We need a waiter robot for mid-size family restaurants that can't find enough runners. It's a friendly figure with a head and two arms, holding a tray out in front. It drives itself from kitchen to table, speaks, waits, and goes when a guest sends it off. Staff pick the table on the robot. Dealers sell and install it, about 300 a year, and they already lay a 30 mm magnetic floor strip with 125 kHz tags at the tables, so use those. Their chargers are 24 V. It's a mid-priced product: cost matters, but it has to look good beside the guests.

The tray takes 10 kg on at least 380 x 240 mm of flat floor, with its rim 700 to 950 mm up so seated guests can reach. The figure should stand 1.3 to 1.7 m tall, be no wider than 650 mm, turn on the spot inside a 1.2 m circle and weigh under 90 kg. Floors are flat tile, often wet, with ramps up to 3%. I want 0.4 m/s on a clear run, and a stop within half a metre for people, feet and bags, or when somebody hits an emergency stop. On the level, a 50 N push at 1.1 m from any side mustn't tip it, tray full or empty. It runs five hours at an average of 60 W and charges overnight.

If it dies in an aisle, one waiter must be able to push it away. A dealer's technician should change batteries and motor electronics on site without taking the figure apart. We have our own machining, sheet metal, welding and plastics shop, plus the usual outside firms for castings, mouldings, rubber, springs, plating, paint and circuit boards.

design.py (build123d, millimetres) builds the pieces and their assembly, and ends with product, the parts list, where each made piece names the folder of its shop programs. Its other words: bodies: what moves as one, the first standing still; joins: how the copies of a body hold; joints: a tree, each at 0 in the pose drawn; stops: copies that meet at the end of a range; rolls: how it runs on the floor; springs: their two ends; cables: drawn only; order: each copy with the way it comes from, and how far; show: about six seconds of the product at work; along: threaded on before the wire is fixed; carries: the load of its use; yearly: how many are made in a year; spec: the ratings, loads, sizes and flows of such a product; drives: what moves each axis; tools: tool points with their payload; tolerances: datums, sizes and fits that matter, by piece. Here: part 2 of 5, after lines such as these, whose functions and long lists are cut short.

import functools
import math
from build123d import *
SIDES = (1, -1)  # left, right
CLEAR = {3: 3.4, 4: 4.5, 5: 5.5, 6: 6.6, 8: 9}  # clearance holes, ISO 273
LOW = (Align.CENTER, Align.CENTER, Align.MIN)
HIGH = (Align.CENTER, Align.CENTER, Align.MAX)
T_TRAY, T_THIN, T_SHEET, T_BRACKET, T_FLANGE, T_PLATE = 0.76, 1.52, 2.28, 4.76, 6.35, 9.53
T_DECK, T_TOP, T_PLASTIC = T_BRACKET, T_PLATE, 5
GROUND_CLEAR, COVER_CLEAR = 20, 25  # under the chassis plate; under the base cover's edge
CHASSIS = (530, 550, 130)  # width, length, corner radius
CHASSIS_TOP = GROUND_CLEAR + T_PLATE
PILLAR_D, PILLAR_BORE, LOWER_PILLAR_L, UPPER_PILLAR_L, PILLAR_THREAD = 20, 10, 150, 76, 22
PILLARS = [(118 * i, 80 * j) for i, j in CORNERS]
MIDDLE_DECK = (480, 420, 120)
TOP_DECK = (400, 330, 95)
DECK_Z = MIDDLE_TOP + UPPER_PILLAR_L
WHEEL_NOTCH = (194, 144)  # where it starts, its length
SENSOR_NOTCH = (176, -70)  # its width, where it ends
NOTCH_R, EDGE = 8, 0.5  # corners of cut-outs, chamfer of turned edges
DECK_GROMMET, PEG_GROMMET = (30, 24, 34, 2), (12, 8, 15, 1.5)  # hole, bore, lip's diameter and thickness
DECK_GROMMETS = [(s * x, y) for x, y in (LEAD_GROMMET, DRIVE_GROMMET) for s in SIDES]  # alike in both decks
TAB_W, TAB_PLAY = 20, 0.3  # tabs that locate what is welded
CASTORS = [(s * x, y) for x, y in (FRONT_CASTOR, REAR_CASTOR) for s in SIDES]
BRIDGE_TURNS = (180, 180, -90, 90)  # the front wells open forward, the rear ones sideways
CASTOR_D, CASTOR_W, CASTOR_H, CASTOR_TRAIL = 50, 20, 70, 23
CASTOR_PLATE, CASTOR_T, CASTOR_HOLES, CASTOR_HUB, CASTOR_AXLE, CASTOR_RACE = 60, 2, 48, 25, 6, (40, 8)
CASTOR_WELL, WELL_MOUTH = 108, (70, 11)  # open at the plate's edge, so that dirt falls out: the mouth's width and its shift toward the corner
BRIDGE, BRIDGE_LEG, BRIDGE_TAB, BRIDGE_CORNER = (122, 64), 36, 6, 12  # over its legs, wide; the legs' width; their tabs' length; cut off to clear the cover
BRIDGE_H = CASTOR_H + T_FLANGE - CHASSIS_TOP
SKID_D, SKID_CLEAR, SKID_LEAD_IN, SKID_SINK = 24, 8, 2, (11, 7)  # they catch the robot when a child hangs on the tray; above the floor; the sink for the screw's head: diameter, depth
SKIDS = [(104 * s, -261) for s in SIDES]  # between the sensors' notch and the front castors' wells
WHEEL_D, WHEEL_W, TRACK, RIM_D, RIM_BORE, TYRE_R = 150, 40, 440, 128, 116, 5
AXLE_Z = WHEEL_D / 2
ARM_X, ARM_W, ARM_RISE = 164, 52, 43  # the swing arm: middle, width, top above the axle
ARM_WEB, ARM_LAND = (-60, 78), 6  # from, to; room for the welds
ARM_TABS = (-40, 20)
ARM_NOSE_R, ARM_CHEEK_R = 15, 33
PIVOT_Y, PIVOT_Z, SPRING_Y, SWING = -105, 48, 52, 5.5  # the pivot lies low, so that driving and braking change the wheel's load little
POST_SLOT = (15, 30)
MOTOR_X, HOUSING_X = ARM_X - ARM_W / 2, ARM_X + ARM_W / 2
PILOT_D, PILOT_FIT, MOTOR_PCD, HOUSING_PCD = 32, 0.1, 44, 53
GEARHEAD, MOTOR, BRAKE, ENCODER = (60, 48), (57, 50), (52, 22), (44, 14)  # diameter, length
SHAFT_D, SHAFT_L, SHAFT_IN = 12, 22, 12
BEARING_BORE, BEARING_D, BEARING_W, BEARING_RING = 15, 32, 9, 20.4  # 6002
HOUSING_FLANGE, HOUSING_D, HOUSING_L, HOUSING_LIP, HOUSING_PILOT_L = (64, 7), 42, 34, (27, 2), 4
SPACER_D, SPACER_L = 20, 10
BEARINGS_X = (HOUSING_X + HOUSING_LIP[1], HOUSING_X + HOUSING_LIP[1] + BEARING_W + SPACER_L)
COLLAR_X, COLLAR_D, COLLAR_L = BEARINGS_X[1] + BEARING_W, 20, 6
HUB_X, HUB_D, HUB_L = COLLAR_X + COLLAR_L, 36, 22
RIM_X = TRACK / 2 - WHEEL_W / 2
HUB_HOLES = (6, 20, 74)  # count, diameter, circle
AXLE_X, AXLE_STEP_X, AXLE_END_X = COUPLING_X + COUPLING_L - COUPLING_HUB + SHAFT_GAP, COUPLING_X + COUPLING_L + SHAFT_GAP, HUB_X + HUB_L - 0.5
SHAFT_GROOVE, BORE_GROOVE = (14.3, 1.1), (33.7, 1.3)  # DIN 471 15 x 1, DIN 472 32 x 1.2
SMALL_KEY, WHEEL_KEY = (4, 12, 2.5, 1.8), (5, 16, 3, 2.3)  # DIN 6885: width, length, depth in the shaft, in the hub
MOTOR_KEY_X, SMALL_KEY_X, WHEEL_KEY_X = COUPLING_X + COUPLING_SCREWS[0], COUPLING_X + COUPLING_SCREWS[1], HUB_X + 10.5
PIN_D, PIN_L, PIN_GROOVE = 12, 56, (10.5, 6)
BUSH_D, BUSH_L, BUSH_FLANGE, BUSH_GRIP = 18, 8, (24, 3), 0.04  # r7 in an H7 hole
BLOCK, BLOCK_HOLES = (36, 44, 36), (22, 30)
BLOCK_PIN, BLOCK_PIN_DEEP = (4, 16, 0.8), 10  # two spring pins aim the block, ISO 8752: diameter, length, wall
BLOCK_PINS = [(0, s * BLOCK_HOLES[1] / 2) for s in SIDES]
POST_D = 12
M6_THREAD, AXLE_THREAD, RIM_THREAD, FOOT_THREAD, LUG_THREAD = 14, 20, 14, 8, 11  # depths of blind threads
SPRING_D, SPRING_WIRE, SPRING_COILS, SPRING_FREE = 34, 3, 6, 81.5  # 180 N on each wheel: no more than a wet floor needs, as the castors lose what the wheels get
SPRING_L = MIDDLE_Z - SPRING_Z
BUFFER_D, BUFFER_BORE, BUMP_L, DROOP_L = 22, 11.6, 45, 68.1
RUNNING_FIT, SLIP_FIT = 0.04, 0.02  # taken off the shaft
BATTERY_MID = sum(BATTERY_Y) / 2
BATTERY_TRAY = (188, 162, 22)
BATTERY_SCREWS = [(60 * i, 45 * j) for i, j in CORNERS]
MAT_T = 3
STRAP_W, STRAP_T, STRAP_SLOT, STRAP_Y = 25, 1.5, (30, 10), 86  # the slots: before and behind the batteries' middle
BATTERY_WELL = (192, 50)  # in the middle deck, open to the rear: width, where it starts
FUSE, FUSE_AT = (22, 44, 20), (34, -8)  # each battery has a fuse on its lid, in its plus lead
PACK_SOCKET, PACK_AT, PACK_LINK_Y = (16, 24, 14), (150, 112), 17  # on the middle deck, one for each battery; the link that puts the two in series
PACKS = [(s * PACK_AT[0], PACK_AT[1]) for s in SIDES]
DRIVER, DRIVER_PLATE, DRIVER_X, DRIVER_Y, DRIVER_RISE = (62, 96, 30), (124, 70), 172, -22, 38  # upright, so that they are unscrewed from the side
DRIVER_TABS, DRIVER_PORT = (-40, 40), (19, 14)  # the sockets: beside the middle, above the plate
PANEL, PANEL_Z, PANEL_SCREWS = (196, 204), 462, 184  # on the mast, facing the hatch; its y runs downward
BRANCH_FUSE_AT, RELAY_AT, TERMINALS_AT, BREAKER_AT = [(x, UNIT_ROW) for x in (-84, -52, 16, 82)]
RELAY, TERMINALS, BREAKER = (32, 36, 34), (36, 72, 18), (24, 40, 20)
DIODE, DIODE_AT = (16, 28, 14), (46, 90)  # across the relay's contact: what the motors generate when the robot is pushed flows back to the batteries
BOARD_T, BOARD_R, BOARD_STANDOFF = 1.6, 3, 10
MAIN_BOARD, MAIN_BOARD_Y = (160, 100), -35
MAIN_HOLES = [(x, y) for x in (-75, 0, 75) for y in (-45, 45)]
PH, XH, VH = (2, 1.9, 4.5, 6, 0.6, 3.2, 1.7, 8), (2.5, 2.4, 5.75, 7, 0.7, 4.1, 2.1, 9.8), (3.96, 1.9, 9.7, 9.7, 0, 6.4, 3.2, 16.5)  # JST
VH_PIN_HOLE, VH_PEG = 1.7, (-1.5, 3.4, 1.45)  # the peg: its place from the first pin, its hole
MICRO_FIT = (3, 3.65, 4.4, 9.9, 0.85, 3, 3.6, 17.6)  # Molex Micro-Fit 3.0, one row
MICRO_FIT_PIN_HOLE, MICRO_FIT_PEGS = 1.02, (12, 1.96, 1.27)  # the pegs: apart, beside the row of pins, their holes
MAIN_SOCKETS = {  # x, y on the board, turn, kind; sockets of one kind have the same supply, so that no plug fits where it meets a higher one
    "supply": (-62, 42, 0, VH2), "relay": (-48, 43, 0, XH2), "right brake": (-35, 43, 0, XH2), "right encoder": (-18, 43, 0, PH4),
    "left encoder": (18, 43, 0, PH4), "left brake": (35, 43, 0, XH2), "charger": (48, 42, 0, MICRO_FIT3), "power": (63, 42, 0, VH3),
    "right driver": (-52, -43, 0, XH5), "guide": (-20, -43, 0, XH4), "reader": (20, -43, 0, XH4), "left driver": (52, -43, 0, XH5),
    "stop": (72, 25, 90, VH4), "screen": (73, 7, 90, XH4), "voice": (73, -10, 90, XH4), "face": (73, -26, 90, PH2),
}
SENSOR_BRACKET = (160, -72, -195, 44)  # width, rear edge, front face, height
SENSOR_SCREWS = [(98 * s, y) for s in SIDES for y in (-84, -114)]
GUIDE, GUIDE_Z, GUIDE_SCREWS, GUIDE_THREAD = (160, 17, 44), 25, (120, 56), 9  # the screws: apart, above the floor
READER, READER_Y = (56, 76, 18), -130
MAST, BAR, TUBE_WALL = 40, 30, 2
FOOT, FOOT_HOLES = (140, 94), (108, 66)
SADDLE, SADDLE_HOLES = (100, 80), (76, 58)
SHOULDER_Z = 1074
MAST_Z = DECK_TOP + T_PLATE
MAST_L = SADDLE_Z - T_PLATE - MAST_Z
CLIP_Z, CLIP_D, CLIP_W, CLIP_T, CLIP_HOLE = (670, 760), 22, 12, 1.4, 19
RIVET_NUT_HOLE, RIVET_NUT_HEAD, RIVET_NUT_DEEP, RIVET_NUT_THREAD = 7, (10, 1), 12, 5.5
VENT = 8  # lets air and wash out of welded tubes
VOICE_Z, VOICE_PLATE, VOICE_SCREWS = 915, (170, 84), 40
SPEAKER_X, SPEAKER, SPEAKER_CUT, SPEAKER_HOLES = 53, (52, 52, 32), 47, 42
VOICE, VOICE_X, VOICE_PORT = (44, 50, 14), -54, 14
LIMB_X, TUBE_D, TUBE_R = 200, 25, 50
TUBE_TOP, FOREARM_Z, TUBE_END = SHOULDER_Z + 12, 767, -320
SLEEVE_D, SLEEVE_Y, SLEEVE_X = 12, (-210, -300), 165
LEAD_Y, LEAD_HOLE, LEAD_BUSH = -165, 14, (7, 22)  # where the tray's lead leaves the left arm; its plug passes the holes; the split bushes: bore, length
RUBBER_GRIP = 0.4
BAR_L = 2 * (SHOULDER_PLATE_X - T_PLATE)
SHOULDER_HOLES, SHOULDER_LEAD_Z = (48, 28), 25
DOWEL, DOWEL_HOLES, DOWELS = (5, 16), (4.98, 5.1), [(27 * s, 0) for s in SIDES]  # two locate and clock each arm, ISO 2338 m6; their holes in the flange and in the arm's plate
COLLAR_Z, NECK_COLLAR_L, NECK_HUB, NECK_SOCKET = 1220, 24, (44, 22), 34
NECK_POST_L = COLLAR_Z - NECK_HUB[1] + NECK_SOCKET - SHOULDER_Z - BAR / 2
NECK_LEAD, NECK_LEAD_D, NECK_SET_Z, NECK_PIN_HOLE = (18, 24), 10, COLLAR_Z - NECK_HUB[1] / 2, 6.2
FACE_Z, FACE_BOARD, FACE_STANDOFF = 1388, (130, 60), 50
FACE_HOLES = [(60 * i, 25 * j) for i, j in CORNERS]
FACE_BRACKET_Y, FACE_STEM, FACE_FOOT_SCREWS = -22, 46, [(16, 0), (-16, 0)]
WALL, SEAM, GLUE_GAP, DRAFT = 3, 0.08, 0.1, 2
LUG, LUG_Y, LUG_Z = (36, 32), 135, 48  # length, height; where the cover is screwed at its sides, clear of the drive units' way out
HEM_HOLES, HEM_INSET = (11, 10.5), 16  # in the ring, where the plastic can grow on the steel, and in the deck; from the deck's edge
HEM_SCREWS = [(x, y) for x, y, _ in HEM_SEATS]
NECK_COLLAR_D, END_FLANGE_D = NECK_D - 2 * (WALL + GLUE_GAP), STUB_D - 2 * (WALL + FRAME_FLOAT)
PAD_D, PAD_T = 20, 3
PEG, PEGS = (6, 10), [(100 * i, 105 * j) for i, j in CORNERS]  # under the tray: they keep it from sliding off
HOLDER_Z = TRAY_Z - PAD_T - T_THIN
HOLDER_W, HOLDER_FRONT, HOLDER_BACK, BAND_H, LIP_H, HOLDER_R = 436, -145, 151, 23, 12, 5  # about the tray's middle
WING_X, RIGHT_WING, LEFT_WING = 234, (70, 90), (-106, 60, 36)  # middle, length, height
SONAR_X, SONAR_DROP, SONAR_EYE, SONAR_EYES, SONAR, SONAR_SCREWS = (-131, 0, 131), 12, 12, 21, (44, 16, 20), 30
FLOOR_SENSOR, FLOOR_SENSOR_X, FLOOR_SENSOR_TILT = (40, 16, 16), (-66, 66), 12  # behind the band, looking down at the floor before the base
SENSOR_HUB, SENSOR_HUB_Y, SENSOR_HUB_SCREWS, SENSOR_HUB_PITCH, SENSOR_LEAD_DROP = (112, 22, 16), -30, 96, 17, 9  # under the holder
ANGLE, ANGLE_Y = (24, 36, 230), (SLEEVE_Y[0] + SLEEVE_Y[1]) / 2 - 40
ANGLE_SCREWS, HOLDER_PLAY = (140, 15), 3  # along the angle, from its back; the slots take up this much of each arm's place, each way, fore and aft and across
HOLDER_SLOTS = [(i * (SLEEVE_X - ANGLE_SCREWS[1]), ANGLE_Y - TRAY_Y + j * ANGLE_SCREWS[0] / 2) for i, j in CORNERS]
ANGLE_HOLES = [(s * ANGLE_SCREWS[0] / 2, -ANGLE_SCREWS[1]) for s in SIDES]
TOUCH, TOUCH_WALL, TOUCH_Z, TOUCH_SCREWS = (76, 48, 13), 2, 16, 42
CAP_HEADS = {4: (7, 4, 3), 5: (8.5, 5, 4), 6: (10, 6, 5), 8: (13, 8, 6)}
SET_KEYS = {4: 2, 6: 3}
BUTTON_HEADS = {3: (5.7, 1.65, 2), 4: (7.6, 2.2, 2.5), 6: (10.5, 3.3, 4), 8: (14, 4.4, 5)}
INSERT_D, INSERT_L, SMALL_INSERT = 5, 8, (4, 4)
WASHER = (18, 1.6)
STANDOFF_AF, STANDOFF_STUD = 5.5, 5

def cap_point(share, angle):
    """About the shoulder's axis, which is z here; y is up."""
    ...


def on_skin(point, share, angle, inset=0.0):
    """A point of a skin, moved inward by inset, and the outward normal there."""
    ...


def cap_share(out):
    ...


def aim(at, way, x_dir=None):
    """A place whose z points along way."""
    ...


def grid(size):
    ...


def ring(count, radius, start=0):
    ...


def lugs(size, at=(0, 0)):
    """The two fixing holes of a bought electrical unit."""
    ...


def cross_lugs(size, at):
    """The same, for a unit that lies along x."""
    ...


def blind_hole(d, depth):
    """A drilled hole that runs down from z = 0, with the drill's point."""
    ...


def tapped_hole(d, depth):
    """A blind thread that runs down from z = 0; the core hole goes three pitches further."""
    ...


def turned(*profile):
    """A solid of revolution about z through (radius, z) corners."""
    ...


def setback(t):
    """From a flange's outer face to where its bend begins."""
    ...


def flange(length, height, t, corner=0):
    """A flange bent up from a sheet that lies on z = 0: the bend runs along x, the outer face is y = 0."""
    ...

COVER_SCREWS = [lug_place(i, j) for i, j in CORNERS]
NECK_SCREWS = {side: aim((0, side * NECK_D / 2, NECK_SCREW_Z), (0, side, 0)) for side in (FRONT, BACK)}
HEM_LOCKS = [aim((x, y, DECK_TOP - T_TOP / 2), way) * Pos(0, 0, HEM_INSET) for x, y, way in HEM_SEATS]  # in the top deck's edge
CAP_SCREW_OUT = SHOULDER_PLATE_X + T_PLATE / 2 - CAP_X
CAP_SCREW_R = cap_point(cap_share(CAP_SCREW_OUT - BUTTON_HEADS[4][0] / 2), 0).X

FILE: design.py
def make_tray_holder():
    """About the tray's middle: a band in front for the sonars, lips behind and at the sides; the left one carries the touch panel."""
    t, back = T_THIN, setback(T_THIN)
    with BuildPart() as holder:
        with BuildSketch():
            with Locations((0, (HOLDER_FRONT + HOLDER_BACK) / 2)):
                Rectangle(HOLDER_W, HOLDER_BACK - HOLDER_FRONT - 2 * back)
            with Locations((0, LEFT_WING[0])):
                Rectangle(WING_X - back, LEFT_WING[1], align=(Align.MIN, Align.CENTER))
            with Locations((0, RIGHT_WING[0])):
                Rectangle(WING_X - back, RIGHT_WING[1], align=(Align.MAX, Align.CENTER))
            with Locations(*SENSOR_SCREWS_AT):
                Circle(CLEAR[3] / 2, mode=Mode.SUBTRACT)
            with Locations(*PEGS):
                Circle(PEG_GROMMET[0] / 2, mode=Mode.SUBTRACT)
            with Locations(*HOLDER_SLOTS):
                SlotCenterToCenter(2 * HOLDER_PLAY, CLEAR[4], mode=Mode.SUBTRACT)
        extrude(amount=t)
        add(Pos(0, HOLDER_FRONT, t) * Rot(180, 0, 0) * flange(HOLDER_W, BAND_H, t, HOLDER_R))
        add(Pos(0, HOLDER_BACK) * flange(HOLDER_W, LIP_H, t, HOLDER_R))
        add(Pos(WING_X, LEFT_WING[0]) * Rot(0, 0, -90) * flange(*LEFT_WING[1:], t, HOLDER_R))
        add(Pos(-WING_X, RIGHT_WING[0]) * Rot(0, 0, 90) * flange(RIGHT_WING[1], LIP_H, t, HOLDER_R))
        with Locations(*[aim((x + s * SONAR_EYES / 2, HOLDER_FRONT, -SONAR_DROP), (0, 1, 0)) for x in SONAR_X for s in SIDES]):
            Cylinder(SONAR_EYE / 2 + 0.3, 3 * t, mode=Mode.SUBTRACT)
        with Locations(*[aim((WING_X, LEFT_WING[0] + s * TOUCH_SCREWS / 2, TOUCH_Z), (1, 0, 0)) for s in SIDES]):
            Cylinder(CLEAR[3] / 2, 3 * t, mode=Mode.SUBTRACT)
    return holder.part


SONAR_Y = HOLDER_FRONT + 5 + SONAR[1] / 2
SENSOR_SCREWS_AT = [(x + s * SONAR_SCREWS / 2, SONAR_Y) for x in SONAR_X + FLOOR_SENSOR_X for s in SIDES] + [(s * SENSOR_HUB_SCREWS / 2, SENSOR_HUB_Y) for s in SIDES]


def make_holder_angle():
    """Upside down, the bend along x. It has slots for either hand, and the holder is screwed on to it."""
    with BuildPart() as angle:
        with Locations((0, -setback(T_SHEET))):
            Box(ANGLE[2], ANGLE[0] - setback(T_SHEET), T_SHEET, align=(Align.CENTER, Align.MAX, Align.MIN))
        add(flange(ANGLE[2], ANGLE[1], T_SHEET, HOLDER_R))
        rear, front = (abs(y - ANGLE_Y) for y in SLEEVE_Y)
        with BuildSketch(Plane.XZ):
            with Locations((0, HOLDER_Z - FOREARM_Z)):
                SlotCenterToCenter(2 * (front + HOLDER_PLAY), CLEAR[6])
                with GridLocations(2 * rear, 0, 2, 1):
                    SlotCenterToCenter(2 * HOLDER_PLAY, CLEAR[6])
        extrude(amount=T_SHEET, mode=Mode.SUBTRACT)
        with Locations(*ANGLE_HOLES):
            Cylinder(4 / 2, T_SHEET, align=LOW, mode=Mode.SUBTRACT)
    return angle.part


def make_touch_housing():
    """Open toward the holder's wing, which is z = 0."""
    with BuildPart() as housing:
        with BuildSketch():
            RectangleRounded(*TOUCH[:2], 8)
        extrude(amount=TOUCH[2])
        chamfer(housing.edges().group_by(Axis.Z)[-1], 1)
        with BuildSketch():
            RectangleRounded(TOUCH[0] - 2 * TOUCH_WALL, TOUCH[1] - 2 * TOUCH_WALL, 8 - TOUCH_WALL)
            with GridLocations(TOUCH_SCREWS, 0, 2, 1):
                Circle(4, mode=Mode.SUBTRACT)  # bosses
        extrude(amount=TOUCH[2] - TOUCH_WALL, mode=Mode.SUBTRACT)
        with GridLocations(TOUCH_SCREWS, 0, 2, 1):
            Cylinder(SMALL_INSERT[0] / 2, 2 * SMALL_INSERT[1], align=LOW, mode=Mode.SUBTRACT)
    return housing.part


def make_touch_pad():
    """The hand that the guest taps."""
    with BuildPart() as pad:
        with BuildSketch():
            with Locations((13, -3)):
                RectangleRounded(28, 27, 8)
            for y, length in ((7.5, 44), (0.5, 50), (-6.5, 46), (-13.5, 36)):
                with Locations((16 - length / 2, y)):
                    SlotOverall(length, 5.6)
            with Locations((9, 12)):
                SlotOverall(24, 6.4, rotation=-40)
        extrude(amount=T_TRAY)
    return pad.part


def make_teapot():
    with BuildPart() as pot:
        with BuildSketch(Plane.XZ):
            with BuildLine():
                body = Spline((56, 0), (73, 38), (64, 85), (36, 118), (4, 130))
                Polyline(body @ 1, (3, 140), (7, 148), (0, 152), (0, 0), body @ 0)
            make_face()
        revolve(axis=Axis.Z)
        with Locations(aim((-55, 0, 35), (-68, 0, 74))):
            Cone(17, 6, 102, align=LOW)  # spout
        with BuildSketch(Plane.XZ):  # handle
            with BuildLine():
                Spline((68, 30), (94, 48), (92, 100), (66, 146))
                Spline((68, 36), (89, 52), (87, 98), (62, 143))
                Line((68, 30), (68, 36))
                Line((66, 146), (62, 143))
            make_face()
        extrude(amount=7, both=True)
    return pot.part


# ---------------------------------------------------------------- chassis

def holes(d, places):
    """Round holes as a sketch of their own, to be taken from the one that is open."""
    with BuildSketch() as pattern:
        with Locations(*places):
            Circle(d / 2)
    return pattern.sketch


def opening(width, start, end):
    """A cut-out about x = 0, between two values of y."""
    with BuildSketch() as cut:
        with Locations((0, (start + end) / 2)):
            RectangleRounded(width, abs(end - start), NOTCH_R)
    return cut.sketch


BRIDGE_PLACES = [Pos(*place) * Rot(0, 0, turn) for place, turn in zip(CASTORS, BRIDGE_TURNS)]  # y points to the plate's edge
POSTS = [(s * ARM_X, SPRING_Y) for s in SIDES]
BLOCK_SCREWS = [(s * ARM_X + x, PIVOT_Y + y) for s in SIDES for x, y in grid(BLOCK_HOLES)]
TRAY_SCREWS = [(x, BATTERY_MID + y) for x, y in BATTERY_SCREWS]
BLOCK_PIN_HOLES = [(s * ARM_X + x, PIVOT_Y + y) for s in SIDES for x, y in BLOCK_PINS]
PACK_SCREWS = [screw for place in PACKS for screw in cross_lugs(PACK_SOCKET, place)]
UNIT_SCREWS = lugs(FUSE, BRANCH_FUSE_AT) + lugs(RELAY, RELAY_AT) + cross_lugs(TERMINALS, TERMINALS_AT) + lugs(BREAKER, BREAKER_AT) + cross_lugs(DIODE, DIODE_AT)
READER_SCREWS = lugs(READER, (0, READER_Y))
DRIVER_SCREWS = [(along, DRIVER_RISE) for _, along in lugs(DRIVER)]
BOARD_POSTS = [(x, MAIN_BOARD_Y + y) for x, y in MAIN_HOLES]


def make_chassis_plate():
    with BuildPart() as plate:
        with BuildSketch():
            RectangleRounded(*CHASSIS)
            with Locations(*[(s * (WHEEL_NOTCH[0] + WHEEL_D / 2), 0) for s in SIDES]):
                RectangleRounded(WHEEL_D, WHEEL_NOTCH[1], NOTCH_R, mode=Mode.SUBTRACT)
            add(opening(SENSOR_NOTCH[0], -CHASSIS[1], SENSOR_NOTCH[1]), mode=Mode.SUBTRACT)  # keeps steel away from the guide sensor and the reader
            with Locations(*[(0, BATTERY_MID + s * STRAP_Y) for s in SIDES]):
                RectangleRounded(*STRAP_SLOT, 2, mode=Mode.SUBTRACT)
            with Locations(*[place * Pos(-s * WELL_MOUTH[1], CASTOR_WELL / 2) for place, s in zip(BRIDGE_PLACES, 2 * SIDES)]):
                Rectangle(WELL_MOUTH[0], CASTOR_WELL, mode=Mode.SUBTRACT)
            with Locations(*BRIDGE_PLACES):  # notches for the bridges' tabs
                Rectangle(BRIDGE[0] + 2 * TAB_PLAY, TAB_W + TAB_PLAY, mode=Mode.SUBTRACT)
            for d, places in ((CASTOR_WELL, CASTORS), (CLEAR[8], PILLARS), (CLEAR[6], POSTS + BLOCK_SCREWS), (4, TRAY_SCREWS + SENSOR_SCREWS), (6, SKIDS), (BLOCK_PIN[0], BLOCK_PIN_HOLES)):
                add(holes(d, places), mode=Mode.SUBTRACT)
        extrude(amount=T_PLATE)
    return plate.part


def make_castor_bridge():
    """Upside down: its top lies on z = 0."""
    with BuildPart() as bridge:
        with BuildSketch() as top:
            Rectangle(BRIDGE[0] - 2 * setback(T_FLANGE), BRIDGE[1])
            chamfer(top.vertices(), BRIDGE_CORNER)
            with GridLocations(CASTOR_HOLES, CASTOR_HOLES, 2, 2):
                Circle(6 / 2, mode=Mode.SUBTRACT)
        extrude(amount=T_FLANGE)
        with PolarLocations(BRIDGE[0] / 2, 2):
            add(flange(BRIDGE_LEG, BRIDGE_H, T_FLANGE), rotation=(0, 0, -90))
            with Locations((0, 0, BRIDGE_H)):
                Box(T_FLANGE, TAB_W, BRIDGE_TAB, align=(Align.MAX, Align.CENTER, Align.MIN))
    return bridge.part


def make_front_skid():
    """Its foot is z = 0. It is plastic, which spares the tiles and doesn't disturb the guide sensor."""
    bore, sink, rim, top = CLEAR[6] / 2, SKID_SINK[0] / 2, SKID_D / 2, GROUND_CLEAR - SKID_CLEAR
    return turned((bore, SKID_SINK[1]), (sink, SKID_SINK[1]), (sink, 0), (rim - SKID_LEAD_IN, 0), (rim, SKID_LEAD_IN), (rim, top), (bore, top))


LUG_LEAN = math.degrees(math.asin(Plane(COVER_SCREWS[0]).z_dir.Z))
LUG_FACE = Rot(0, 0, LUG_LEAN) * aim((-WALL - SEAM, 0, 0), (1, 0, 0))


def make_cover_lug():
    """About the cover screw's seat, x outward and y up. It stands on the chassis plate, and its edge leans as the cover does."""
    foot, lean = CHASSIS_TOP - LUG_Z, math.radians(LUG_LEAN)
    edge = [(-(WALL + SEAM) / math.cos(lean) - y * math.tan(lean), y) for y in (foot, foot + LUG[1])]
    with BuildPart() as lug:
        with BuildSketch():
            Polygon((-LUG[0], foot), *edge, (-LUG[0], foot + LUG[1]), align=None)
        extrude(amount=T_PLATE / 2, both=True)
        with Locations(LUG_FACE):
            add(tapped_hole(4, LUG_THREAD), mode=Mode.SUBTRACT)
    return lug.part


def spacer(d, bore, length):
    """A turned bar or tube with broken edges, standing on z = 0."""
    with BuildPart() as bar:
        Cylinder(d / 2, length, align=LOW)
        chamfer(bar.edges().filter_by(GeomType.CIRCLE), EDGE)
        if bore:
            Cylinder(bore / 2, length, align=LOW, mode=Mode.SUBTRACT)
    return bar.part


def stud(d, thread, depth):
    """A post between chassis and middle deck, tapped at both ends."""
    with BuildPart() as post:
        add(spacer(d, 0, LOWER_PILLAR_L))
        with Locations(aim((0, 0, 0), (0, 0, -1)), (0, 0, LOWER_PILLAR_L)):
            add(tapped_hole(thread, depth), mode=Mode.SUBTRACT)
    return post.part


def make_lower_pillar():
    return stud(PILLAR_D, 8, PILLAR_THREAD)


def make_upper_pillar():
    return spacer(PILLAR_D, PILLAR_BORE, UPPER_PILLAR_L)


def make_middle_deck():
    with BuildPart() as deck:
        with BuildSketch():
            RectangleRounded(*MIDDLE_DECK)
            add(opening(*BATTERY_WELL, MIDDLE_DECK[1]), mode=Mode.SUBTRACT)  # the batteries slide out here
            with Locations(*[(s * (DRIVER_X + T_BRACKET / 2), DRIVER_Y + y) for s in SIDES for y in DRIVER_TABS]):
                Rectangle(T_BRACKET + TAB_PLAY, TAB_W + TAB_PLAY, mode=Mode.SUBTRACT)
            for d, places in ((DECK_GROMMET[0], DECK_GROMMETS), (CLEAR[8], PILLARS), (CLEAR[6], POSTS), (4, PACK_SCREWS)):
                add(holes(d, places), mode=Mode.SUBTRACT)
        extrude(amount=T_DECK)
    return deck.part


def make_driver_plate():
    """It stands in the middle deck, whose top is y = 0."""
    with BuildPart() as plate:
        with BuildSketch():
            Rectangle(*DRIVER_PLATE, align=(Align.CENTER, Align.MIN))
            with Locations(*[(x, 0) for x in DRIVER_TABS]):
                Rectangle(TAB_W, T_DECK - EDGE, align=(Align.CENTER, Align.MAX))
            add(holes(4, DRIVER_SCREWS), mode=Mode.SUBTRACT)
        extrude(amount=T_BRACKET)
    return plate.part


def make_top_deck():
    with BuildPart() as deck:
        with BuildSketch():
            RectangleRounded(*TOP_DECK)
            for d, places in ((DECK_GROMMET[0], DECK_GROMMETS), (CLEAR[8], PILLARS), (8, grid(FOOT_HOLES)), (HEM_HOLES[1], HEM_SCREWS)):
                add(holes(d, places), mode=Mode.SUBTRACT)
        extrude(amount=T_TOP)
        with Locations(*[Pos(0, 0, -DECK_Z) * place for place in HEM_LOCKS]):
            Cylinder(4 / 2, HEM_INSET, align=HIGH, mode=Mode.SUBTRACT)
    return deck.part


def make_battery_tray():
    width, length, height = BATTERY_TRAY
    flat = (width - 2 * setback(T_THIN), length - 2 * setback(T_THIN))
    with BuildPart() as tray:
        with BuildSketch():
            Rectangle(*flat)
            add(holes(CLEAR[4], BATTERY_SCREWS), mode=Mode.SUBTRACT)
        extrude(amount=T_THIN)
        for reach, along, turn in ((length / 2, flat[0], 90), (width / 2, flat[1], 0)):
            with PolarLocations(reach, 2, start_angle=turn):
                add(flange(along - 2 * NOTCH_R, height, T_THIN), rotation=(0, 0, -90))
    return tray.part


def make_battery_mat():
    with BuildPart() as mat:
        with BuildSketch():
            RectangleRounded(BATTERY_TRAY[0] - NOTCH_R, BATTERY_TRAY[1] - NOTCH_R, NOTCH_R)
            add(holes(12, BATTERY_SCREWS), mode=Mode.SUBTRACT)  # for the screws' heads
        extrude(amount=MAT_T)
    return mat.part


def make_sensor_bracket():
    """In the robot's x and y. It bridges the chassis's notch, with the reader on top and the guide sensor in front. It is plastic, which neither of them feels."""
    width, rear, front, height = SENSOR_BRACKET
    with BuildPart() as bracket:
        with BuildSketch():
            with Locations((0, rear)):
                Rectangle(width, rear - front - setback(T_PLASTIC), align=(Align.CENTER, Align.MAX))
                RectangleRounded(2 * SENSOR_SCREWS[0][0] + 16, 54, 4, align=(Align.CENTER, Align.MAX))
            add(holes(CLEAR[4], SENSOR_SCREWS + READER_SCREWS), mode=Mode.SUBTRACT)
        extrude(amount=T_PLASTIC)
        add(Pos(0, front) * Rot(0, 0, 180) * flange(width, height, T_PLASTIC))
        with Locations(*[aim((s * GUIDE_SCREWS[0] / 2, front, GUIDE_SCREWS[1] - CHASSIS_TOP), (0, 1, 0)) for s in SIDES]):
            Cylinder(CLEAR[4] / 2, 3 * T_PLASTIC, mode=Mode.SUBTRACT)
    return bracket.part


# ---------------------------------------------------------------- drive unit; left and right share every piece

MOTOR_SCREWS, HOUSING_SCREWS = ring(4, MOTOR_PCD / 2, 45), ring(4, HOUSING_PCD / 2)
CHEEK_TOP, CHEEK_PIVOT = ARM_RISE - T_BRACKET, (PIVOT_Y, PIVOT_Z - AXLE_Z)


def make_swing_arm_cheek():
    """About the axle, x toward the rear and y up. Either cheek takes the motor or the bearing housing."""
    with BuildPart() as cheek:
        with BuildSketch():
            with BuildLine():
                nose = CenterArc(CHEEK_PIVOT, ARM_NOSE_R, 134.5, 140.5)
                belly = CenterArc((0, 0), ARM_CHEEK_R, 275, 20)
                Line(nose @ 1, belly @ 0)
                Polyline(belly @ 1, (ARM_WEB[1], 0), (ARM_WEB[1], CHEEK_TOP), (ARM_WEB[0], CHEEK_TOP), nose @ 0)
            make_face()
            with Locations(*[(y, CHEEK_TOP) for y in ARM_TABS]):
                Rectangle(TAB_W, T_BRACKET, align=(Align.CENTER, Align.MIN))
            for d, places in ((PILOT_D, [(0, 0)]), (BUSH_D, [CHEEK_PIVOT]), (CLEAR[5], MOTOR_SCREWS), (4, HOUSING_SCREWS)):
                add(holes(d, places), mode=Mode.SUBTRACT)
        extrude(amount=T_BRACKET)
    return cheek.part


def make_swing_arm_web():
    """It lies on the cheeks, with their tabs in its slots, and the spring stands on it."""
    with BuildPart() as web:
        with BuildSketch():
            with Locations((0, sum(ARM_WEB) / 2)):
                RectangleRounded(ARM_W + 2 * ARM_LAND, ARM_WEB[1] - ARM_WEB[0], 4)
            with Locations((0, SPRING_Y)):
                SlotOverall(POST_SLOT[1], POST_SLOT[0], rotation=90, mode=Mode.SUBTRACT)
            with Locations(*[(s * (ARM_W - T_BRACKET) / 2, y) for s in SIDES for y in ARM_TABS]):
                Rectangle(T_BRACKET + TAB_PLAY, TAB_W + TAB_PLAY, mode=Mode.SUBTRACT)
        extrude(amount=T_BRACKET)
    return web.part


def make_pivot_block():
    width, length, height = BLOCK
    with BuildPart() as block:
        Box(*BLOCK, align=LOW)
        with Locations(aim((0, 0, PIVOT_Z - CHASSIS_TOP), (1, 0, 0))):
            Cylinder(PIN_D / 2, width, mode=Mode.SUBTRACT)
        chamfer(block.edges().filter_by(GeomType.CIRCLE), EDGE)
        with Locations((0, 0, height)):
            Cylinder(6 / 2, height - PIVOT_Z + CHASSIS_TOP, align=HIGH, mode=Mode.SUBTRACT)  # set screw
        with Locations(*[aim((x, y, 0), (0, 0, -1)) for x, y in grid(BLOCK_HOLES)]):
            add(tapped_hole(6, M6_THREAD), mode=Mode.SUBTRACT)
        with Locations(*[aim((x, y, 0), (0, 0, -1)) for x, y in BLOCK_PINS]):
            add(blind_hole(BLOCK_PIN[0], BLOCK_PIN_DEEP), mode=Mode.SUBTRACT)
    return block.part


def make_pivot_pin():
    with BuildPart() as pin:
        add(spacer(PIN_D - RUNNING_FIT, 0, PIN_L))
        with Locations((0, 0, PIN_L / 2)):  # the set screw bears in this groove
            Cylinder(PIN_D, PIN_GROOVE[1], mode=Mode.SUBTRACT)
            Cylinder(PIN_GROOVE[0] / 2, PIN_GROOVE[1])
    return pin.part


def make_spring_post():
    return stud(POST_D, 6, M6_THREAD)


def sleeve(d, bore, length):
    with BuildPart() as tube:
        with BuildSketch():
            Circle(d / 2)
            Circle(bore / 2, mode=Mode.SUBTRACT)
        extrude(amount=length)
    return tube.part


def make_wheel_spring():
    return sleeve(SPRING_D, SPRING_D - 2 * SPRING_WIRE, SPRING_L)


def make_bump_buffer():
    return sleeve(BUFFER_D, BUFFER_BORE, BUMP_L)


def make_droop_buffer():
    return sleeve(BUFFER_D, BUFFER_BORE, DROOP_L)


def make_bearing_housing():
    """The flange's seat is z = 0. Two 6002 bearings lie in its H7 bore, between the lip and a circlip."""
    pilot, lip, bore, groove = (PILOT_D - PILOT_FIT) / 2, HOUSING_LIP[0] / 2, BEARING_D / 2, COLLAR_X - HOUSING_X
    rim, body = HOUSING_FLANGE[0] / 2, HOUSING_D / 2
    with BuildPart() as housing:
        add(turned((lip, -HOUSING_PILOT_L), (pilot - EDGE, -HOUSING_PILOT_L), (pilot, EDGE - HOUSING_PILOT_L), (pilot, 0), (rim - EDGE, 0), (rim, EDGE),
                   (rim, HOUSING_FLANGE[1] - EDGE), (rim - EDGE, HOUSING_FLANGE[1]), (body, HOUSING_FLANGE[1]), (body, HOUSING_L - EDGE), (body - EDGE, HOUSING_L),
                   (bore + EDGE, HOUSING_L), (bore, HOUSING_L - EDGE), (bore, HOUSING_LIP[1]), (lip, HOUSING_LIP[1])))
        with Locations((0, 0, groove)):
            Cylinder(BORE_GROOVE[0] / 2, BORE_GROOVE[1], align=LOW, mode=Mode.SUBTRACT)
        with Locations(*HOUSING_SCREWS):
            Cylinder(CLEAR[4] / 2, HOUSING_FLANGE[1], align=LOW, mode=Mode.SUBTRACT)
    return housing.part


def make_bearing_spacer():
    return spacer(SPACER_D, BEARING_BORE + 0.1, SPACER_L)


def make_outer_spacer():
    return spacer(BEARING_D - PILOT_FIT, HOUSING_LIP[0], SPACER_L)


def key_seat(key, shaft_d, z):
    """A closed keyway on the +y side of a shaft along z."""
    with BuildPart() as seat:
        with BuildSketch(Plane((0, shaft_d / 2 - key[2], z), (0, 0, 1), (0, 1, 0))):
            SlotOverall(key[1], key[0])
        extrude(amount=key[0])
    return seat.part


def keyed_bore(key, d, length):
    with BuildPart() as bore:
        Cylinder(d / 2, length, align=LOW)
        Box(key[0], d / 2 + key[3], length, align=(Align.CENTER, Align.MIN, Align.MIN))
    return bore.part


def make_axle():
    """Its z is the distance from the robot's middle, less AXLE_X."""
    small, seat, collar, hub = (SHAFT_D - SLIP_FIT) / 2, BEARING_BORE / 2, COLLAR_D / 2, (BEARING_BORE - SLIP_FIT) / 2
    step, first, second, end = (x - AXLE_X for x in (AXLE_STEP_X, COLLAR_X, HUB_X, AXLE_END_X))
    with BuildPart() as axle:
        add(turned((0, 0), (small - EDGE, 0), (small, EDGE), (small, step), (seat - EDGE, step), (seat, step + EDGE), (seat, first), (collar, first),
                   (collar, second), (hub, second), (hub, end - EDGE), (hub - EDGE, end), (0, end)))
        with Locations((0, 0, BEARINGS_X[0] - AXLE_X)):
            Cylinder(BEARING_BORE, SHAFT_GROOVE[1], align=HIGH, mode=Mode.SUBTRACT)
            Cylinder(SHAFT_GROOVE[0] / 2, SHAFT_GROOVE[1], align=HIGH)
        add(key_seat(SMALL_KEY, SHAFT_D, SMALL_KEY_X - AXLE_X), mode=Mode.SUBTRACT)
        add(key_seat(WHEEL_KEY, BEARING_BORE, WHEEL_KEY_X - AXLE_X), mode=Mode.SUBTRACT)
        with Locations((0, 0, end)):
            add(tapped_hole(6, AXLE_THREAD), mode=Mode.SUBTRACT)
    return axle.part


def make_wheel_hub():
    """Dished round the bearing housing, so that the tread runs over the outer bearing. The rim's inner edge is z = 0."""
    floor, bore = HUB_X - RIM_X, BEARING_BORE / 2
    with BuildPart() as hub:
        add(turned((RIM_BORE / 2, 0), (RIM_D / 2, 0), (RIM_D / 2, WHEEL_W), (HUB_D / 2, WHEEL_W), (HUB_D / 2, floor + HUB_L - EDGE), (HUB_D / 2 - EDGE, floor + HUB_L),
                   (bore, floor + HUB_L), (bore, floor + EDGE), (bore + EDGE, floor), (RIM_BORE / 2, floor)))
        with Locations((0, 0, floor)):
            add(keyed_bore(WHEEL_KEY, BEARING_BORE, HUB_L), mode=Mode.SUBTRACT)
            with PolarLocations(HUB_HOLES[2] / 2, HUB_HOLES[0]):
                Cylinder(HUB_HOLES[1] / 2, HUB_L, align=LOW, mode=Mode.SUBTRACT)
    return hub.part


def make_tyre():
    with BuildPart() as tyre:
        Cylinder(WHEEL_D / 2, WHEEL_W, align=LOW)
        fillet(tyre.edges().filter_by(GeomType.CIRCLE), TYRE_R)
        Cylinder(RIM_D / 2, WHEEL_W, align=LOW, mode=Mode.SUBTRACT)
    return tyre.part

# ---------------------------------------------------------------- mast, shoulders, neck and arm frames

def end_plate(size, thickness, hole, pattern):
    """A plate that is welded across the end of a tube."""
    with BuildPart() as plate:
        with BuildSketch():
            RectangleRounded(*size, NOTCH_R)
            Circle(VENT, mode=Mode.SUBTRACT)
            add(holes(hole, grid(pattern)), mode=Mode.SUBTRACT)
        extrude(amount=thickness)
    return plate.part


def make_mast_foot():
    return end_plate(FOOT, T_PLATE, CLEAR[8], FOOT_HOLES)


def make_mast_head():
    return end_plate(SADDLE, T_PLATE, 6, SADDLE_HOLES)


def make_saddle():
    return end_plate(SADDLE, T_FLANGE, CLEAR[6], SADDLE_HOLES)


def square_tube(size, length):
    with BuildPart() as tube:
        with BuildSketch():
            RectangleRounded(size, size, 2 * TUBE_WALL)
            RectangleRounded(size - 2 * TUBE_WALL, size - 2 * TUBE_WALL, TUBE_WALL, mode=Mode.SUBTRACT)
        extrude(amount=length)
    return tube.part


CLIP_SCREWS = [aim((MAST / 2 + RIVET_NUT_HEAD[1], 0, z), (1, 0, 0), (0, 1, 0)) for z in CLIP_Z]
VOICE_PLACE = aim((0, MAST / 2 + RIVET_NUT_HEAD[1], VOICE_Z), (0, 1, 0), (-1, 0, 0))
PANEL_PLACE = aim((0, MAST / 2 + RIVET_NUT_HEAD[1], PANEL_Z), (0, 1, 0), (1, 0, 0))
VOICE_PLATE_SCREWS, PANEL_HOLES = ([(0, s * apart / 2) for s in SIDES] for apart in (VOICE_SCREWS, PANEL_SCREWS))
MAST_SCREWS = CLIP_SCREWS + [VOICE_PLACE * Pos(*p) for p in VOICE_PLATE_SCREWS] + [PANEL_PLACE * Pos(*p) for p in PANEL_HOLES]
RIVET_NUTS = [place * Pos(0, 0, -RIVET_NUT_HEAD[1]) for place in MAST_SCREWS]


def make_mast():
    with BuildPart() as mast:
        add(square_tube(MAST, MAST_L))
        with Locations(*[Pos(0, 0, -MAST_Z) * place for place in RIVET_NUTS]):
            Cylinder(RIVET_NUT_HOLE / 2, 2 * TUBE_WALL, align=HIGH, mode=Mode.SUBTRACT)
    return mast.part


def make_electrics_panel():
    with BuildPart() as panel:
        with BuildSketch():
            RectangleRounded(*PANEL, NOTCH_R)
            for d, places in ((3, BOARD_POSTS), (4, UNIT_SCREWS), (CLEAR[5], PANEL_HOLES)):
                add(holes(d, places), mode=Mode.SUBTRACT)
        extrude(amount=T_BRACKET)
    return panel.part


def make_voice_plate():
    with BuildPart() as plate:
        with BuildSketch():
            RectangleRounded(*VOICE_PLATE, NOTCH_R)
            with Locations((-SPEAKER_X, 0)):
                Circle(SPEAKER_CUT / 2, mode=Mode.SUBTRACT)
                with GridLocations(SPEAKER_HOLES, SPEAKER_HOLES, 2, 2):
                    Circle(3 / 2, mode=Mode.SUBTRACT)
            add(holes(4, lugs(VOICE, (-VOICE_X, 0))), mode=Mode.SUBTRACT)
            add(holes(CLEAR[5], VOICE_PLATE_SCREWS), mode=Mode.SUBTRACT)
        extrude(amount=T_BRACKET)
    return plate.part


def make_shoulder_bar():
    return square_tube(BAR, BAR_L)


def make_shoulder_flange():
    """The torso's halves close round its rim, clear of it. The tray's lead is laid into its notch."""
    with BuildPart() as plate:
        with BuildSketch():
            Circle(END_FLANGE_D / 2)
            with Locations((0, SHOULDER_LEAD_Z + LEAD_HOLE / 2)):
                SlotCenterToCenter(LEAD_HOLE, LEAD_HOLE + 1, rotation=90, mode=Mode.SUBTRACT)
            for d, places in ((6, grid(SHOULDER_HOLES)), (DOWEL_HOLES[0], DOWELS), (VENT, [(0, 0)])):
                add(holes(d, places), mode=Mode.SUBTRACT)
        extrude(amount=T_PLATE)
    return plate.part


def make_neck_post():
    with BuildPart() as post:
        add(sleeve(TUBE_D, TUBE_D - 2 * TUBE_WALL, NECK_POST_L))
        with Locations(aim((0, 0, NECK_SET_Z - SHOULDER_Z - BAR / 2), NECK_SET_WAYS[1])):
            Cylinder(NECK_PIN_HOLE / 2, TUBE_D, align=LOW, mode=Mode.SUBTRACT)
    return post.part


def make_neck_collar():
    """The head is screwed to its rim. One set screw enters a hole in the neck post and turns the face forward; the other clamps."""
    rim, hub = NECK_COLLAR_D / 2, NECK_HUB[0] / 2
    with BuildPart() as collar:
        add(turned((0, -NECK_HUB[1]), (hub - EDGE, -NECK_HUB[1]), (hub, EDGE - NECK_HUB[1]), (hub, 0), (rim - EDGE, 0), (rim, EDGE), (rim, NECK_COLLAR_L - EDGE),
                   (rim - EDGE, NECK_COLLAR_L), (0, NECK_COLLAR_L)))
        with Locations((0, 0, -NECK_HUB[1])):
            Cylinder(TUBE_D / 2 + 0.1, NECK_SOCKET, align=LOW, mode=Mode.SUBTRACT)
            Cone(TUBE_D / 2 + 0.1 + EDGE, TUBE_D / 2 + 0.1, EDGE, align=LOW, mode=Mode.SUBTRACT)
        with Locations(*[aim((0, 0, NECK_SET_Z - COLLAR_Z), way) for way in NECK_SET_WAYS]):
            Cylinder(6 / 2, NECK_HUB[0], align=LOW, mode=Mode.SUBTRACT)
        with Locations(*[Pos(0, 0, -COLLAR_Z) * place for place in NECK_SCREWS.values()]):
            add(tapped_hole(4, RIM_THREAD), mode=Mode.SUBTRACT)
        with Locations(*[(x, y, NECK_COLLAR_L) for x, y in FACE_FOOT_SCREWS]):
            add(tapped_hole(4, FOOT_THREAD), mode=Mode.SUBTRACT)
        with Locations(NECK_LEAD):
            Cylinder(NECK_LEAD_D / 2, NECK_COLLAR_L, align=LOW, mode=Mode.SUBTRACT)
    return collar.part


NECK_SET_WAYS = ((0, -1, 0), (-1, 0, 0))
COLLAR_TOP = COLLAR_Z + NECK_COLLAR_L


def make_face_bracket():
    """Its foot stands on the collar, z = 0."""
    with BuildPart() as bracket:
        with BuildSketch():
            with Locations((0, FACE_BRACKET_Y + setback(T_SHEET))):
                Rectangle(FACE_STEM, 10 - FACE_BRACKET_Y - setback(T_SHEET), align=(Align.CENTER, Align.MIN))
            add(holes(CLEAR[4], FACE_FOOT_SCREWS), mode=Mode.SUBTRACT)
        extrude(amount=T_SHEET)
        add(Pos(0, FACE_BRACKET_Y) * Rot(0, 0, 180) * flange(FACE_STEM, FACE_Z - COLLAR_TOP, T_SHEET))
        with BuildSketch(Plane((0, FACE_BRACKET_Y, FACE_Z - COLLAR_TOP), (1, 0, 0), (0, -1, 0))):
            RectangleRounded(FACE_BOARD[0] + 4, FACE_BOARD[1] + 4, 5)
            add(holes(CLEAR[3], FACE_HOLES), mode=Mode.SUBTRACT)
        extrude(amount=-T_SHEET)
    return bracket.part


def make_shoulder_plate():
    """About the shoulder's axis, y up. The cap slides over its rim and is screwed into its edge at +x."""
    share = cap_share(CAP_SCREW_OUT + T_PLATE / 2)
    with BuildPart() as plate:
        with BuildSketch():
            with BuildLine():
                rim = Spline(*[tuple(on_skin(cap_point, share, 15 * k, WALL + GLUE_GAP)[0])[:2] for k in range(-3, 16)])
                Line(rim @ 0, rim @ 1)
            make_face()
            for d, places in ((CLEAR[6], grid(SHOULDER_HOLES)), (DOWEL_HOLES[1], DOWELS), (LEAD_HOLE, [(0, SHOULDER_LEAD_Z)])):
                add(holes(d, places), mode=Mode.SUBTRACT)
        extrude(amount=T_PLATE / 2, both=True)
        with Locations(aim((CAP_SCREW_R, 0, 0), (1, 0, 0))):
            add(tapped_hole(4, RIM_THREAD), mode=Mode.SUBTRACT)
    return plate.part


def make_arm_tube():
    """In the robot's y and z. The tray's lead runs inside it."""
    with BuildPart() as tube:
        with BuildLine(Plane.YZ) as path:
            FilletPolyline((0, TUBE_TOP), (0, FOREARM_Z), (TUBE_END, FOREARM_Z), radius=TUBE_R)
        with BuildSketch(Plane.XY.offset(TUBE_TOP)):
            Circle(TUBE_D / 2)
            Circle(TUBE_D / 2 - TUBE_WALL, mode=Mode.SUBTRACT)
        sweep(path=path.line)
        with BuildSketch(Plane.YZ):
            add(holes(SLEEVE_D + 0.2, [(y, FOREARM_Z) for y in SLEEVE_Y]))
            add(holes(LEAD_HOLE, [(LEAD_Y, FOREARM_Z)]))
        extrude(amount=TUBE_D, both=True, mode=Mode.SUBTRACT)
    return tube.part


SLEEVE_L = LIMB_X + TUBE_D / 2 + 1.5 - SLEEVE_X


def make_arm_sleeve():
    """Welded through the forearm's tube; the tray holder is bolted to the end at z = 0."""
    with BuildPart() as peg:
        add(spacer(SLEEVE_D, 0, SLEEVE_L))
        with Locations(aim((0, 0, 0), (0, 0, -1))):
            add(tapped_hole(6, M6_THREAD), mode=Mode.SUBTRACT)
    return peg.part


# ---------------------------------------------------------------- boards

def board(size, places):
    with BuildPart() as bare:
        with BuildSketch():
            RectangleRounded(*size, BOARD_R)
            add(holes(3.2, places), mode=Mode.SUBTRACT)
        extrude(amount=BOARD_T)
    return bare.part


def make_main_board():
    with BuildPart() as main:
        add(board(MAIN_BOARD, MAIN_HOLES))
        for x, y, turn, (family, pins) in MAIN_SOCKETS.values():
            if family == VH:  # holes for the power sockets' pins and for their locating peg
                with Locations(Pos(x, y) * Rot(0, 0, turn)):
                    with GridLocations(VH[0], 0, pins, 1):
                        Hole(VH_PIN_HOLE / 2)
                    with Locations((VH_PEG[0] - (pins - 1) * VH[0] / 2, VH_PEG[1])):
                        Hole(VH_PEG[2] / 2)
            elif family == MICRO_FIT:
                with Locations(Pos(x, y) * Rot(0, 0, turn)):
                    with GridLocations(MICRO_FIT[0], 0, pins, 1):
                        Hole(MICRO_FIT_PIN_HOLE / 2)
                    with Locations(*[(s * MICRO_FIT_PEGS[0] / 2, MICRO_FIT_PEGS[1]) for s in SIDES]):
                        Hole(MICRO_FIT_PEGS[2] / 2)
    return main.part


def make_face_board():
    return board(FACE_BOARD, FACE_HOLES)


# ---------------------------------------------------------------- bought: fasteners and machine parts

def hex_socket(key, depth):
    with BuildPart() as socket:
        with BuildSketch():
            RegularPolygon(key / 2, 6, major_radius=False)
        extrude(amount=-depth)
    return socket.part


@functools.cache
def make_cap_screw(d, length):
    """ISO 4762"""
    head, height, key = CAP_HEADS[d]
    with BuildPart() as screw:
        add(turned((0, -length), (d / 2 - 0.6, -length), (d / 2, 0.6 - length), (d / 2, 0), (head / 2, 0), (head / 2, 0.9 * height), (head / 2 - 0.1 * height, height), (0, height)))
        add(Pos(0, 0, height) * hex_socket(key, 0.55 * height), mode=Mode.SUBTRACT)
    return screw.part


@functools.cache
def make_button_screw(d, length):
    """ISO 7380"""
    head, height, key = BUTTON_HEADS[d]
    with BuildPart() as screw:
        add(turned((0, -length), (0.4 * d, -length), (d / 2, 0.1 * d - length), (d / 2, 0), (head / 2, 0), (head / 2, 0.15 * height), (0.45 * head, 0.4 * height),
                   (0.35 * head, 0.75 * height), (0.23 * head, height), (0, height)))
        add(Pos(0, 0, height) * hex_socket(key, 0.65 * height), mode=Mode.SUBTRACT)
    return screw.part


@functools.cache
def make_set_screw(d, length):
    """ISO 4026"""
    with BuildPart() as screw:
        add(turned((0, -length), (0.4 * d, -length), (d / 2, 0.1 * d - length), (d / 2, 0), (0, 0)))
        add(hex_socket(SET_KEYS[d], 0.65 * d), mode=Mode.SUBTRACT)
    return screw.part


@functools.cache
def make_insert(d, length):
    return turned((d / 2, 0), (d / 2 + 0.5, 0), (d / 2 + 0.5, -length), (d / 2, -length))


def make_washer():
    return sleeve(WASHER[0], 6.4, WASHER[1])


def make_lock_nut():
    """ISO 10511 M4"""
    with BuildPart() as nut:
        with BuildSketch():
            RegularPolygon(7 / 2, 6, major_radius=False)
        extrude(amount=3.2)
        add(turned((0, 3.2), (3.3, 3.2), (3.3, 4.5), (2.8, 5), (0, 5)))
        Cylinder(4 / 2, 5, align=LOW, mode=Mode.SUBTRACT)
    return nut.part


def make_spring_pin():
    """ISO 8752, as fitted."""
    d, length, wall = BLOCK_PIN
    with BuildPart() as pin:
        Cylinder(d / 2, length)
        chamfer(pin.edges().filter_by(GeomType.CIRCLE), wall / 2)
        Cylinder(d / 2 - wall, length, mode=Mode.SUBTRACT)
        Box(0.6 * wall, d, length, align=(Align.CENTER, Align.MAX, Align.CENTER), mode=Mode.SUBTRACT)
    return pin.part


def make_dowel():
    """ISO 2338"""
    d, length = DOWEL
    return spacer(d, 0, length)


def make_tray_peg():
    """ISO 13918 UT, as welded."""
    d, length = PEG
    return turned((0, 0), (d / 2 + 0.75, 0), (d / 2 + 0.75, 1), (d / 2, 1), (d / 2, length - 0.6), (d / 2 - 0.6, length), (0, length))


@functools.cache
def make_standoff(length, stud):
    """Tapped at its top; its foot has a stud, or is tapped too."""
    with BuildPart() as standoff:
        with BuildSketch():
            RegularPolygon(STANDOFF_AF / 2, 6, major_radius=False, rotation=30)
        extrude(amount=length)
        Cylinder(3 / 2, STANDOFF_STUD, align=HIGH if stud else LOW, mode=Mode.ADD if stud else Mode.SUBTRACT)
        with Locations((0, 0, length)):
            Cylinder(3 / 2, STANDOFF_STUD, align=HIGH, mode=Mode.SUBTRACT)
    return standoff.part


def make_inner_ring():
    return sleeve(BEARING_RING, BEARING_BORE, BEARING_W)


def make_outer_ring():
    with BuildPart() as race:
        add(sleeve(BEARING_D, BEARING_RING + 0.1, BEARING_W))
        chamfer(race.edges().filter_by(GeomType.CIRCLE).group_by(SortBy.RADIUS)[-1], 0.3)
    return race.part


def make_shaft_circlip():
    """DIN 471 15 x 1"""
    inner, width, lug, gap = SHAFT_GROOVE[0] / 2, 2.2, 3.6, 3.3
    with BuildPart() as clip:
        with BuildSketch():
            with Locations((0, 0.2 * width)):
                Circle(inner + 0.8 * width)
            Rectangle(3 * gap, inner + lug, align=(Align.CENTER, Align.MAX))
            Circle(inner + lug, mode=Mode.INTERSECT)
            Circle(inner, mode=Mode.SUBTRACT)
            Rectangle(gap, 2 * inner, align=(Align.CENTER, Align.MAX), mode=Mode.SUBTRACT)
            add(holes(1.7, [(s * gap, -inner - 1.2) for s in SIDES]), mode=Mode.SUBTRACT)
        extrude(amount=1)
    return clip.part


def make_bore_circlip():
    """DIN 472 32 x 1.2"""
    outer, width, lug, gap = BORE_GROOVE[0] / 2, 3.2, 5.4, 6.6
    with BuildPart() as clip:
        with BuildSketch():
            Circle(outer)
            with Locations((0, -0.2 * width)):
                Circle(outer - 0.8 * width, mode=Mode.SUBTRACT)
            with Locations((0, lug + 0.6 - outer)):
                Rectangle(2.5 * gap, 2 * lug, align=(Align.CENTER, Align.MAX))
            Circle(outer, mode=Mode.INTERSECT)
            Rectangle(gap, 2 * outer, align=(Align.CENTER, Align.MAX), mode=Mode.SUBTRACT)
            add(holes(2.5, [(s * 5.8, 3.8 - outer) for s in SIDES]), mode=Mode.SUBTRACT)
        extrude(amount=1.2)
    return clip.part


@functools.cache
def make_key(key):
    """DIN 6885 A"""
    with BuildPart() as feather:
        with BuildSketch():
            SlotOverall(key[1], key[0])
        extrude(amount=key[0])
        chamfer(feather.faces().filter_by(Plane.XY).edges(), 0.3)
    return feather.part


def make_pivot_bush():
    bore, body, rim, foot = PIN_D / 2, (BUSH_D + BUSH_GRIP) / 2, BUSH_FLANGE[0] / 2, BUSH_FLANGE[1] - BUSH_L
    return turned((bore, foot), (body - 0.4, foot), (body, foot + 0.4), (body, 0), (rim, 0), (rim, BUSH_FLANGE[1]), (bore + 0.4, BUSH_FLANGE[1]), (bore, BUSH_FLANGE[1] - 0.4))


@functools.cache
def make_grommet(size, t):
    hole, bore, lip, thick = size[0] / 2, size[1] / 2, size[2] / 2, size[3]
    with BuildPart() as grommet:
        add(turned((bore, -thick), (lip, -thick), (lip, 0), (hole, 0), (hole, t), (lip, t), (lip, t + thick), (bore, t + thick)))
        fillet(grommet.faces().filter_by(Plane.XY).sort_by(Axis.Z)[::3].edges(), 0.4 * thick)
    return grommet.part


def make_rivet_nut():
    """M5, drawn before it is set."""
    head, body, neck = RIVET_NUT_HEAD[0] / 2, RIVET_NUT_HOLE / 2, RIVET_NUT_THREAD - RIVET_NUT_DEEP
    return turned((5 / 2, -RIVET_NUT_DEEP), (body - 0.4, -RIVET_NUT_DEEP), (body, 0.4 - RIVET_NUT_DEEP), (body, 0), (head, 0), (head, RIVET_NUT_HEAD[1]), (2.7, RIVET_NUT_HEAD[1]),
                  (2.7, neck), (5 / 2, neck))


def make_lead_bush():
    return sleeve(LEAD_HOLE + RUBBER_GRIP, *LEAD_BUSH)


def make_tube_end_bush():
    bore, shank, lip = LEAD_HOLE / 2, (TUBE_D + RUBBER_GRIP) / 2 - TUBE_WALL, TUBE_D / 2 - EDGE
    return turned((bore + 2, -8), (shank - 1, -8), (shank, -7), (shank, 0), (lip, 0), (lip, 2), (bore + 1, 2), (bore, 1), (bore, -2))


def plug_body(kind, play):
    """The two ribs key it."""
    (pitch, _, socket_width, _, over_pins, width, floor, mated), pins = kind
    with BuildPart() as body:
        with BuildSketch(Plane.XY.offset(floor)):
            Rectangle(pins * pitch + over_pins + play, width + play)
            with GridLocations((pins - 1) * pitch, 0, 2, 1):
                Rectangle(1 + play, socket_width / 2, align=(Align.CENTER, Align.MIN))
        extrude(amount=mated - floor)
    return body.part


@functools.cache
def make_socket(kind):
    (pitch, over_pins, width, height, *_), pins = kind
    with BuildPart() as header:
        Box(pins * pitch + over_pins, width, height, align=LOW)
        add(plug_body(kind, -0.04), mode=Mode.SUBTRACT)  # it grips the plug
    return header.part


@functools.cache
def make_lead_plug(kind):
    (pitch, over_pins, _, _, _, width, _, mated), pins = kind
    with BuildPart() as plug:
        add(plug_body(kind, 0))
        with BuildSketch(Plane.XY.offset(mated - 1)):  # grip
            Rectangle(pins * pitch + over_pins, width)
        extrude(amount=1)
    return plug.part


def port(x, y, z):
    """A socket's place on the end of a unit, facing away from it along y."""
    return aim((x, y, z), (0, y, 0), (1, 0, 0))


def make_cable_clip():
    """The screw is at the origin; the harness runs along y."""
    with BuildPart() as clip:
        with BuildSketch(Plane.XZ):
            with Locations((-CLIP_HOLE, 0)):
                Rectangle(CLIP_HOLE + CLIP_W / 2, 2 * CLIP_T, align=(Align.MIN, Align.MIN))
            with Locations((-CLIP_HOLE, CLIP_D / 2 + CLIP_T)):
                Circle(CLIP_D / 2 + CLIP_T)
                Circle(CLIP_D / 2, mode=Mode.SUBTRACT)
        extrude(amount=CLIP_W / 2, both=True)
        Cylinder(5.3 / 2, CLIP_D, mode=Mode.SUBTRACT)
    return clip.part


def make_tray_buffer():
    return turned((0, 0), (PAD_D / 2, 0), (0.42 * PAD_D, -PAD_T), (0, -PAD_T))


# ---------------------------------------------------------------- bought: castors and gear motors

CASTOR_CROWN = -CASTOR_T - CASTOR_RACE[1]
CASTOR_CENTRE = aim((-CASTOR_TRAIL, 0, CASTOR_D / 2 - CASTOR_H), (0, 1, 0))


def make_castor_plate():
    race, under = CASTOR_RACE[0] / 2, CASTOR_CROWN - CASTOR_T - 0.2
    with BuildPart() as plate:
        with BuildSketch():
            RectangleRounded(CASTOR_PLATE, CASTOR_PLATE, 5)
            add(holes(6.2, grid((CASTOR_HOLES, CASTOR_HOLES))), mode=Mode.SUBTRACT)
        extrude(amount=-CASTOR_T)
        add(turned((0, -CASTOR_T), (0.72 * race, -CASTOR_T), (0.92 * race, -5.8), (4, -5.8), (4, under), (6, under), (3.6, under - 1.8), (0, under - 1.8)))  # race and king pin
    return plate.part


def make_castor_fork():
    with BuildPart() as fork:
        with BuildSketch(Plane.YZ):
            with Locations((0, CASTOR_CROWN - CASTOR_H)):
                RectangleRounded(CASTOR_HUB + 2 * CASTOR_T, 2 * CASTOR_H, 5)
                RectangleRounded(CASTOR_HUB, 2 * (CASTOR_H - CASTOR_T), 3, mode=Mode.SUBTRACT)
        extrude(amount=CASTOR_H, both=True)
        with BuildSketch(Plane.XZ):
            with Locations((-CASTOR_TRAIL, CASTOR_D / 2 - CASTOR_H)):
                Circle(1.3 * CASTOR_AXLE)
            with Locations((0, CASTOR_CROWN)):
                Rectangle(*CASTOR_RACE, align=(Align.CENTER, Align.MAX))
            make_hull()
        extrude(amount=CASTOR_H, both=True, mode=Mode.INTERSECT)
        with Locations((0, 0, CASTOR_CROWN)):
            Cone(CASTOR_RACE[0] / 2, 0.46 * CASTOR_RACE[0], CASTOR_RACE[1] / 2, align=LOW)
            Cylinder(4.1, 3 * CASTOR_RACE[1], mode=Mode.SUBTRACT)
        with Locations(CASTOR_CENTRE):
            Cylinder(CASTOR_AXLE / 2, CASTOR_HUB + 2 * CASTOR_T + CASTOR_AXLE)
    return fork.part


def make_castor_wheel():
    with BuildPart() as wheel:
        with Locations(CASTOR_CENTRE):
            Cylinder(CASTOR_D / 2, CASTOR_W)
        fillet(wheel.edges().filter_by(GeomType.CIRCLE), 0.16 * CASTOR_W)
        with Locations(CASTOR_CENTRE):
            Cylinder(CASTOR_AXLE + 1.4, CASTOR_HUB - 0.4)
            Cylinder(CASTOR_AXLE / 2 + 0.1, CASTOR_HUB, mode=Mode.SUBTRACT)
    return wheel.part


MOTOR_END = MOTOR_X - GEARHEAD[1]
BRAKE_END = MOTOR_END - MOTOR[1]
ENCODER_END = BRAKE_END - BRAKE[1]


def can(size):
    """A round case behind z = 0."""
    with BuildPart() as case:
        Cylinder(size[0] / 2, size[1], align=HIGH)
        chamfer(case.edges().sort_by(Axis.Z)[0], 1.5)
    return case.part


def make_gearhead():
    with BuildPart() as gearhead:
        add(can(GEARHEAD))
        Cylinder((PILOT_D - PILOT_FIT) / 2, 3, align=LOW)
        Cylinder(SHAFT_D / 2 + 0.05, 2 * SHAFT_IN + 0.4, mode=Mode.SUBTRACT)
        with Locations(*MOTOR_SCREWS):
            Cylinder(5 / 2, 10, align=HIGH, mode=Mode.SUBTRACT)
    return gearhead.part


def make_drive_motor():
    with BuildPart() as motor:
        add(can(MOTOR))
        with Locations((0, 0, -8), (0, 0, 8 - MOTOR[1])):  # seams of the end shields
            add(sleeve(MOTOR[0] + 1, MOTOR[0] - 1, 0.6), mode=Mode.SUBTRACT)
    return motor.part
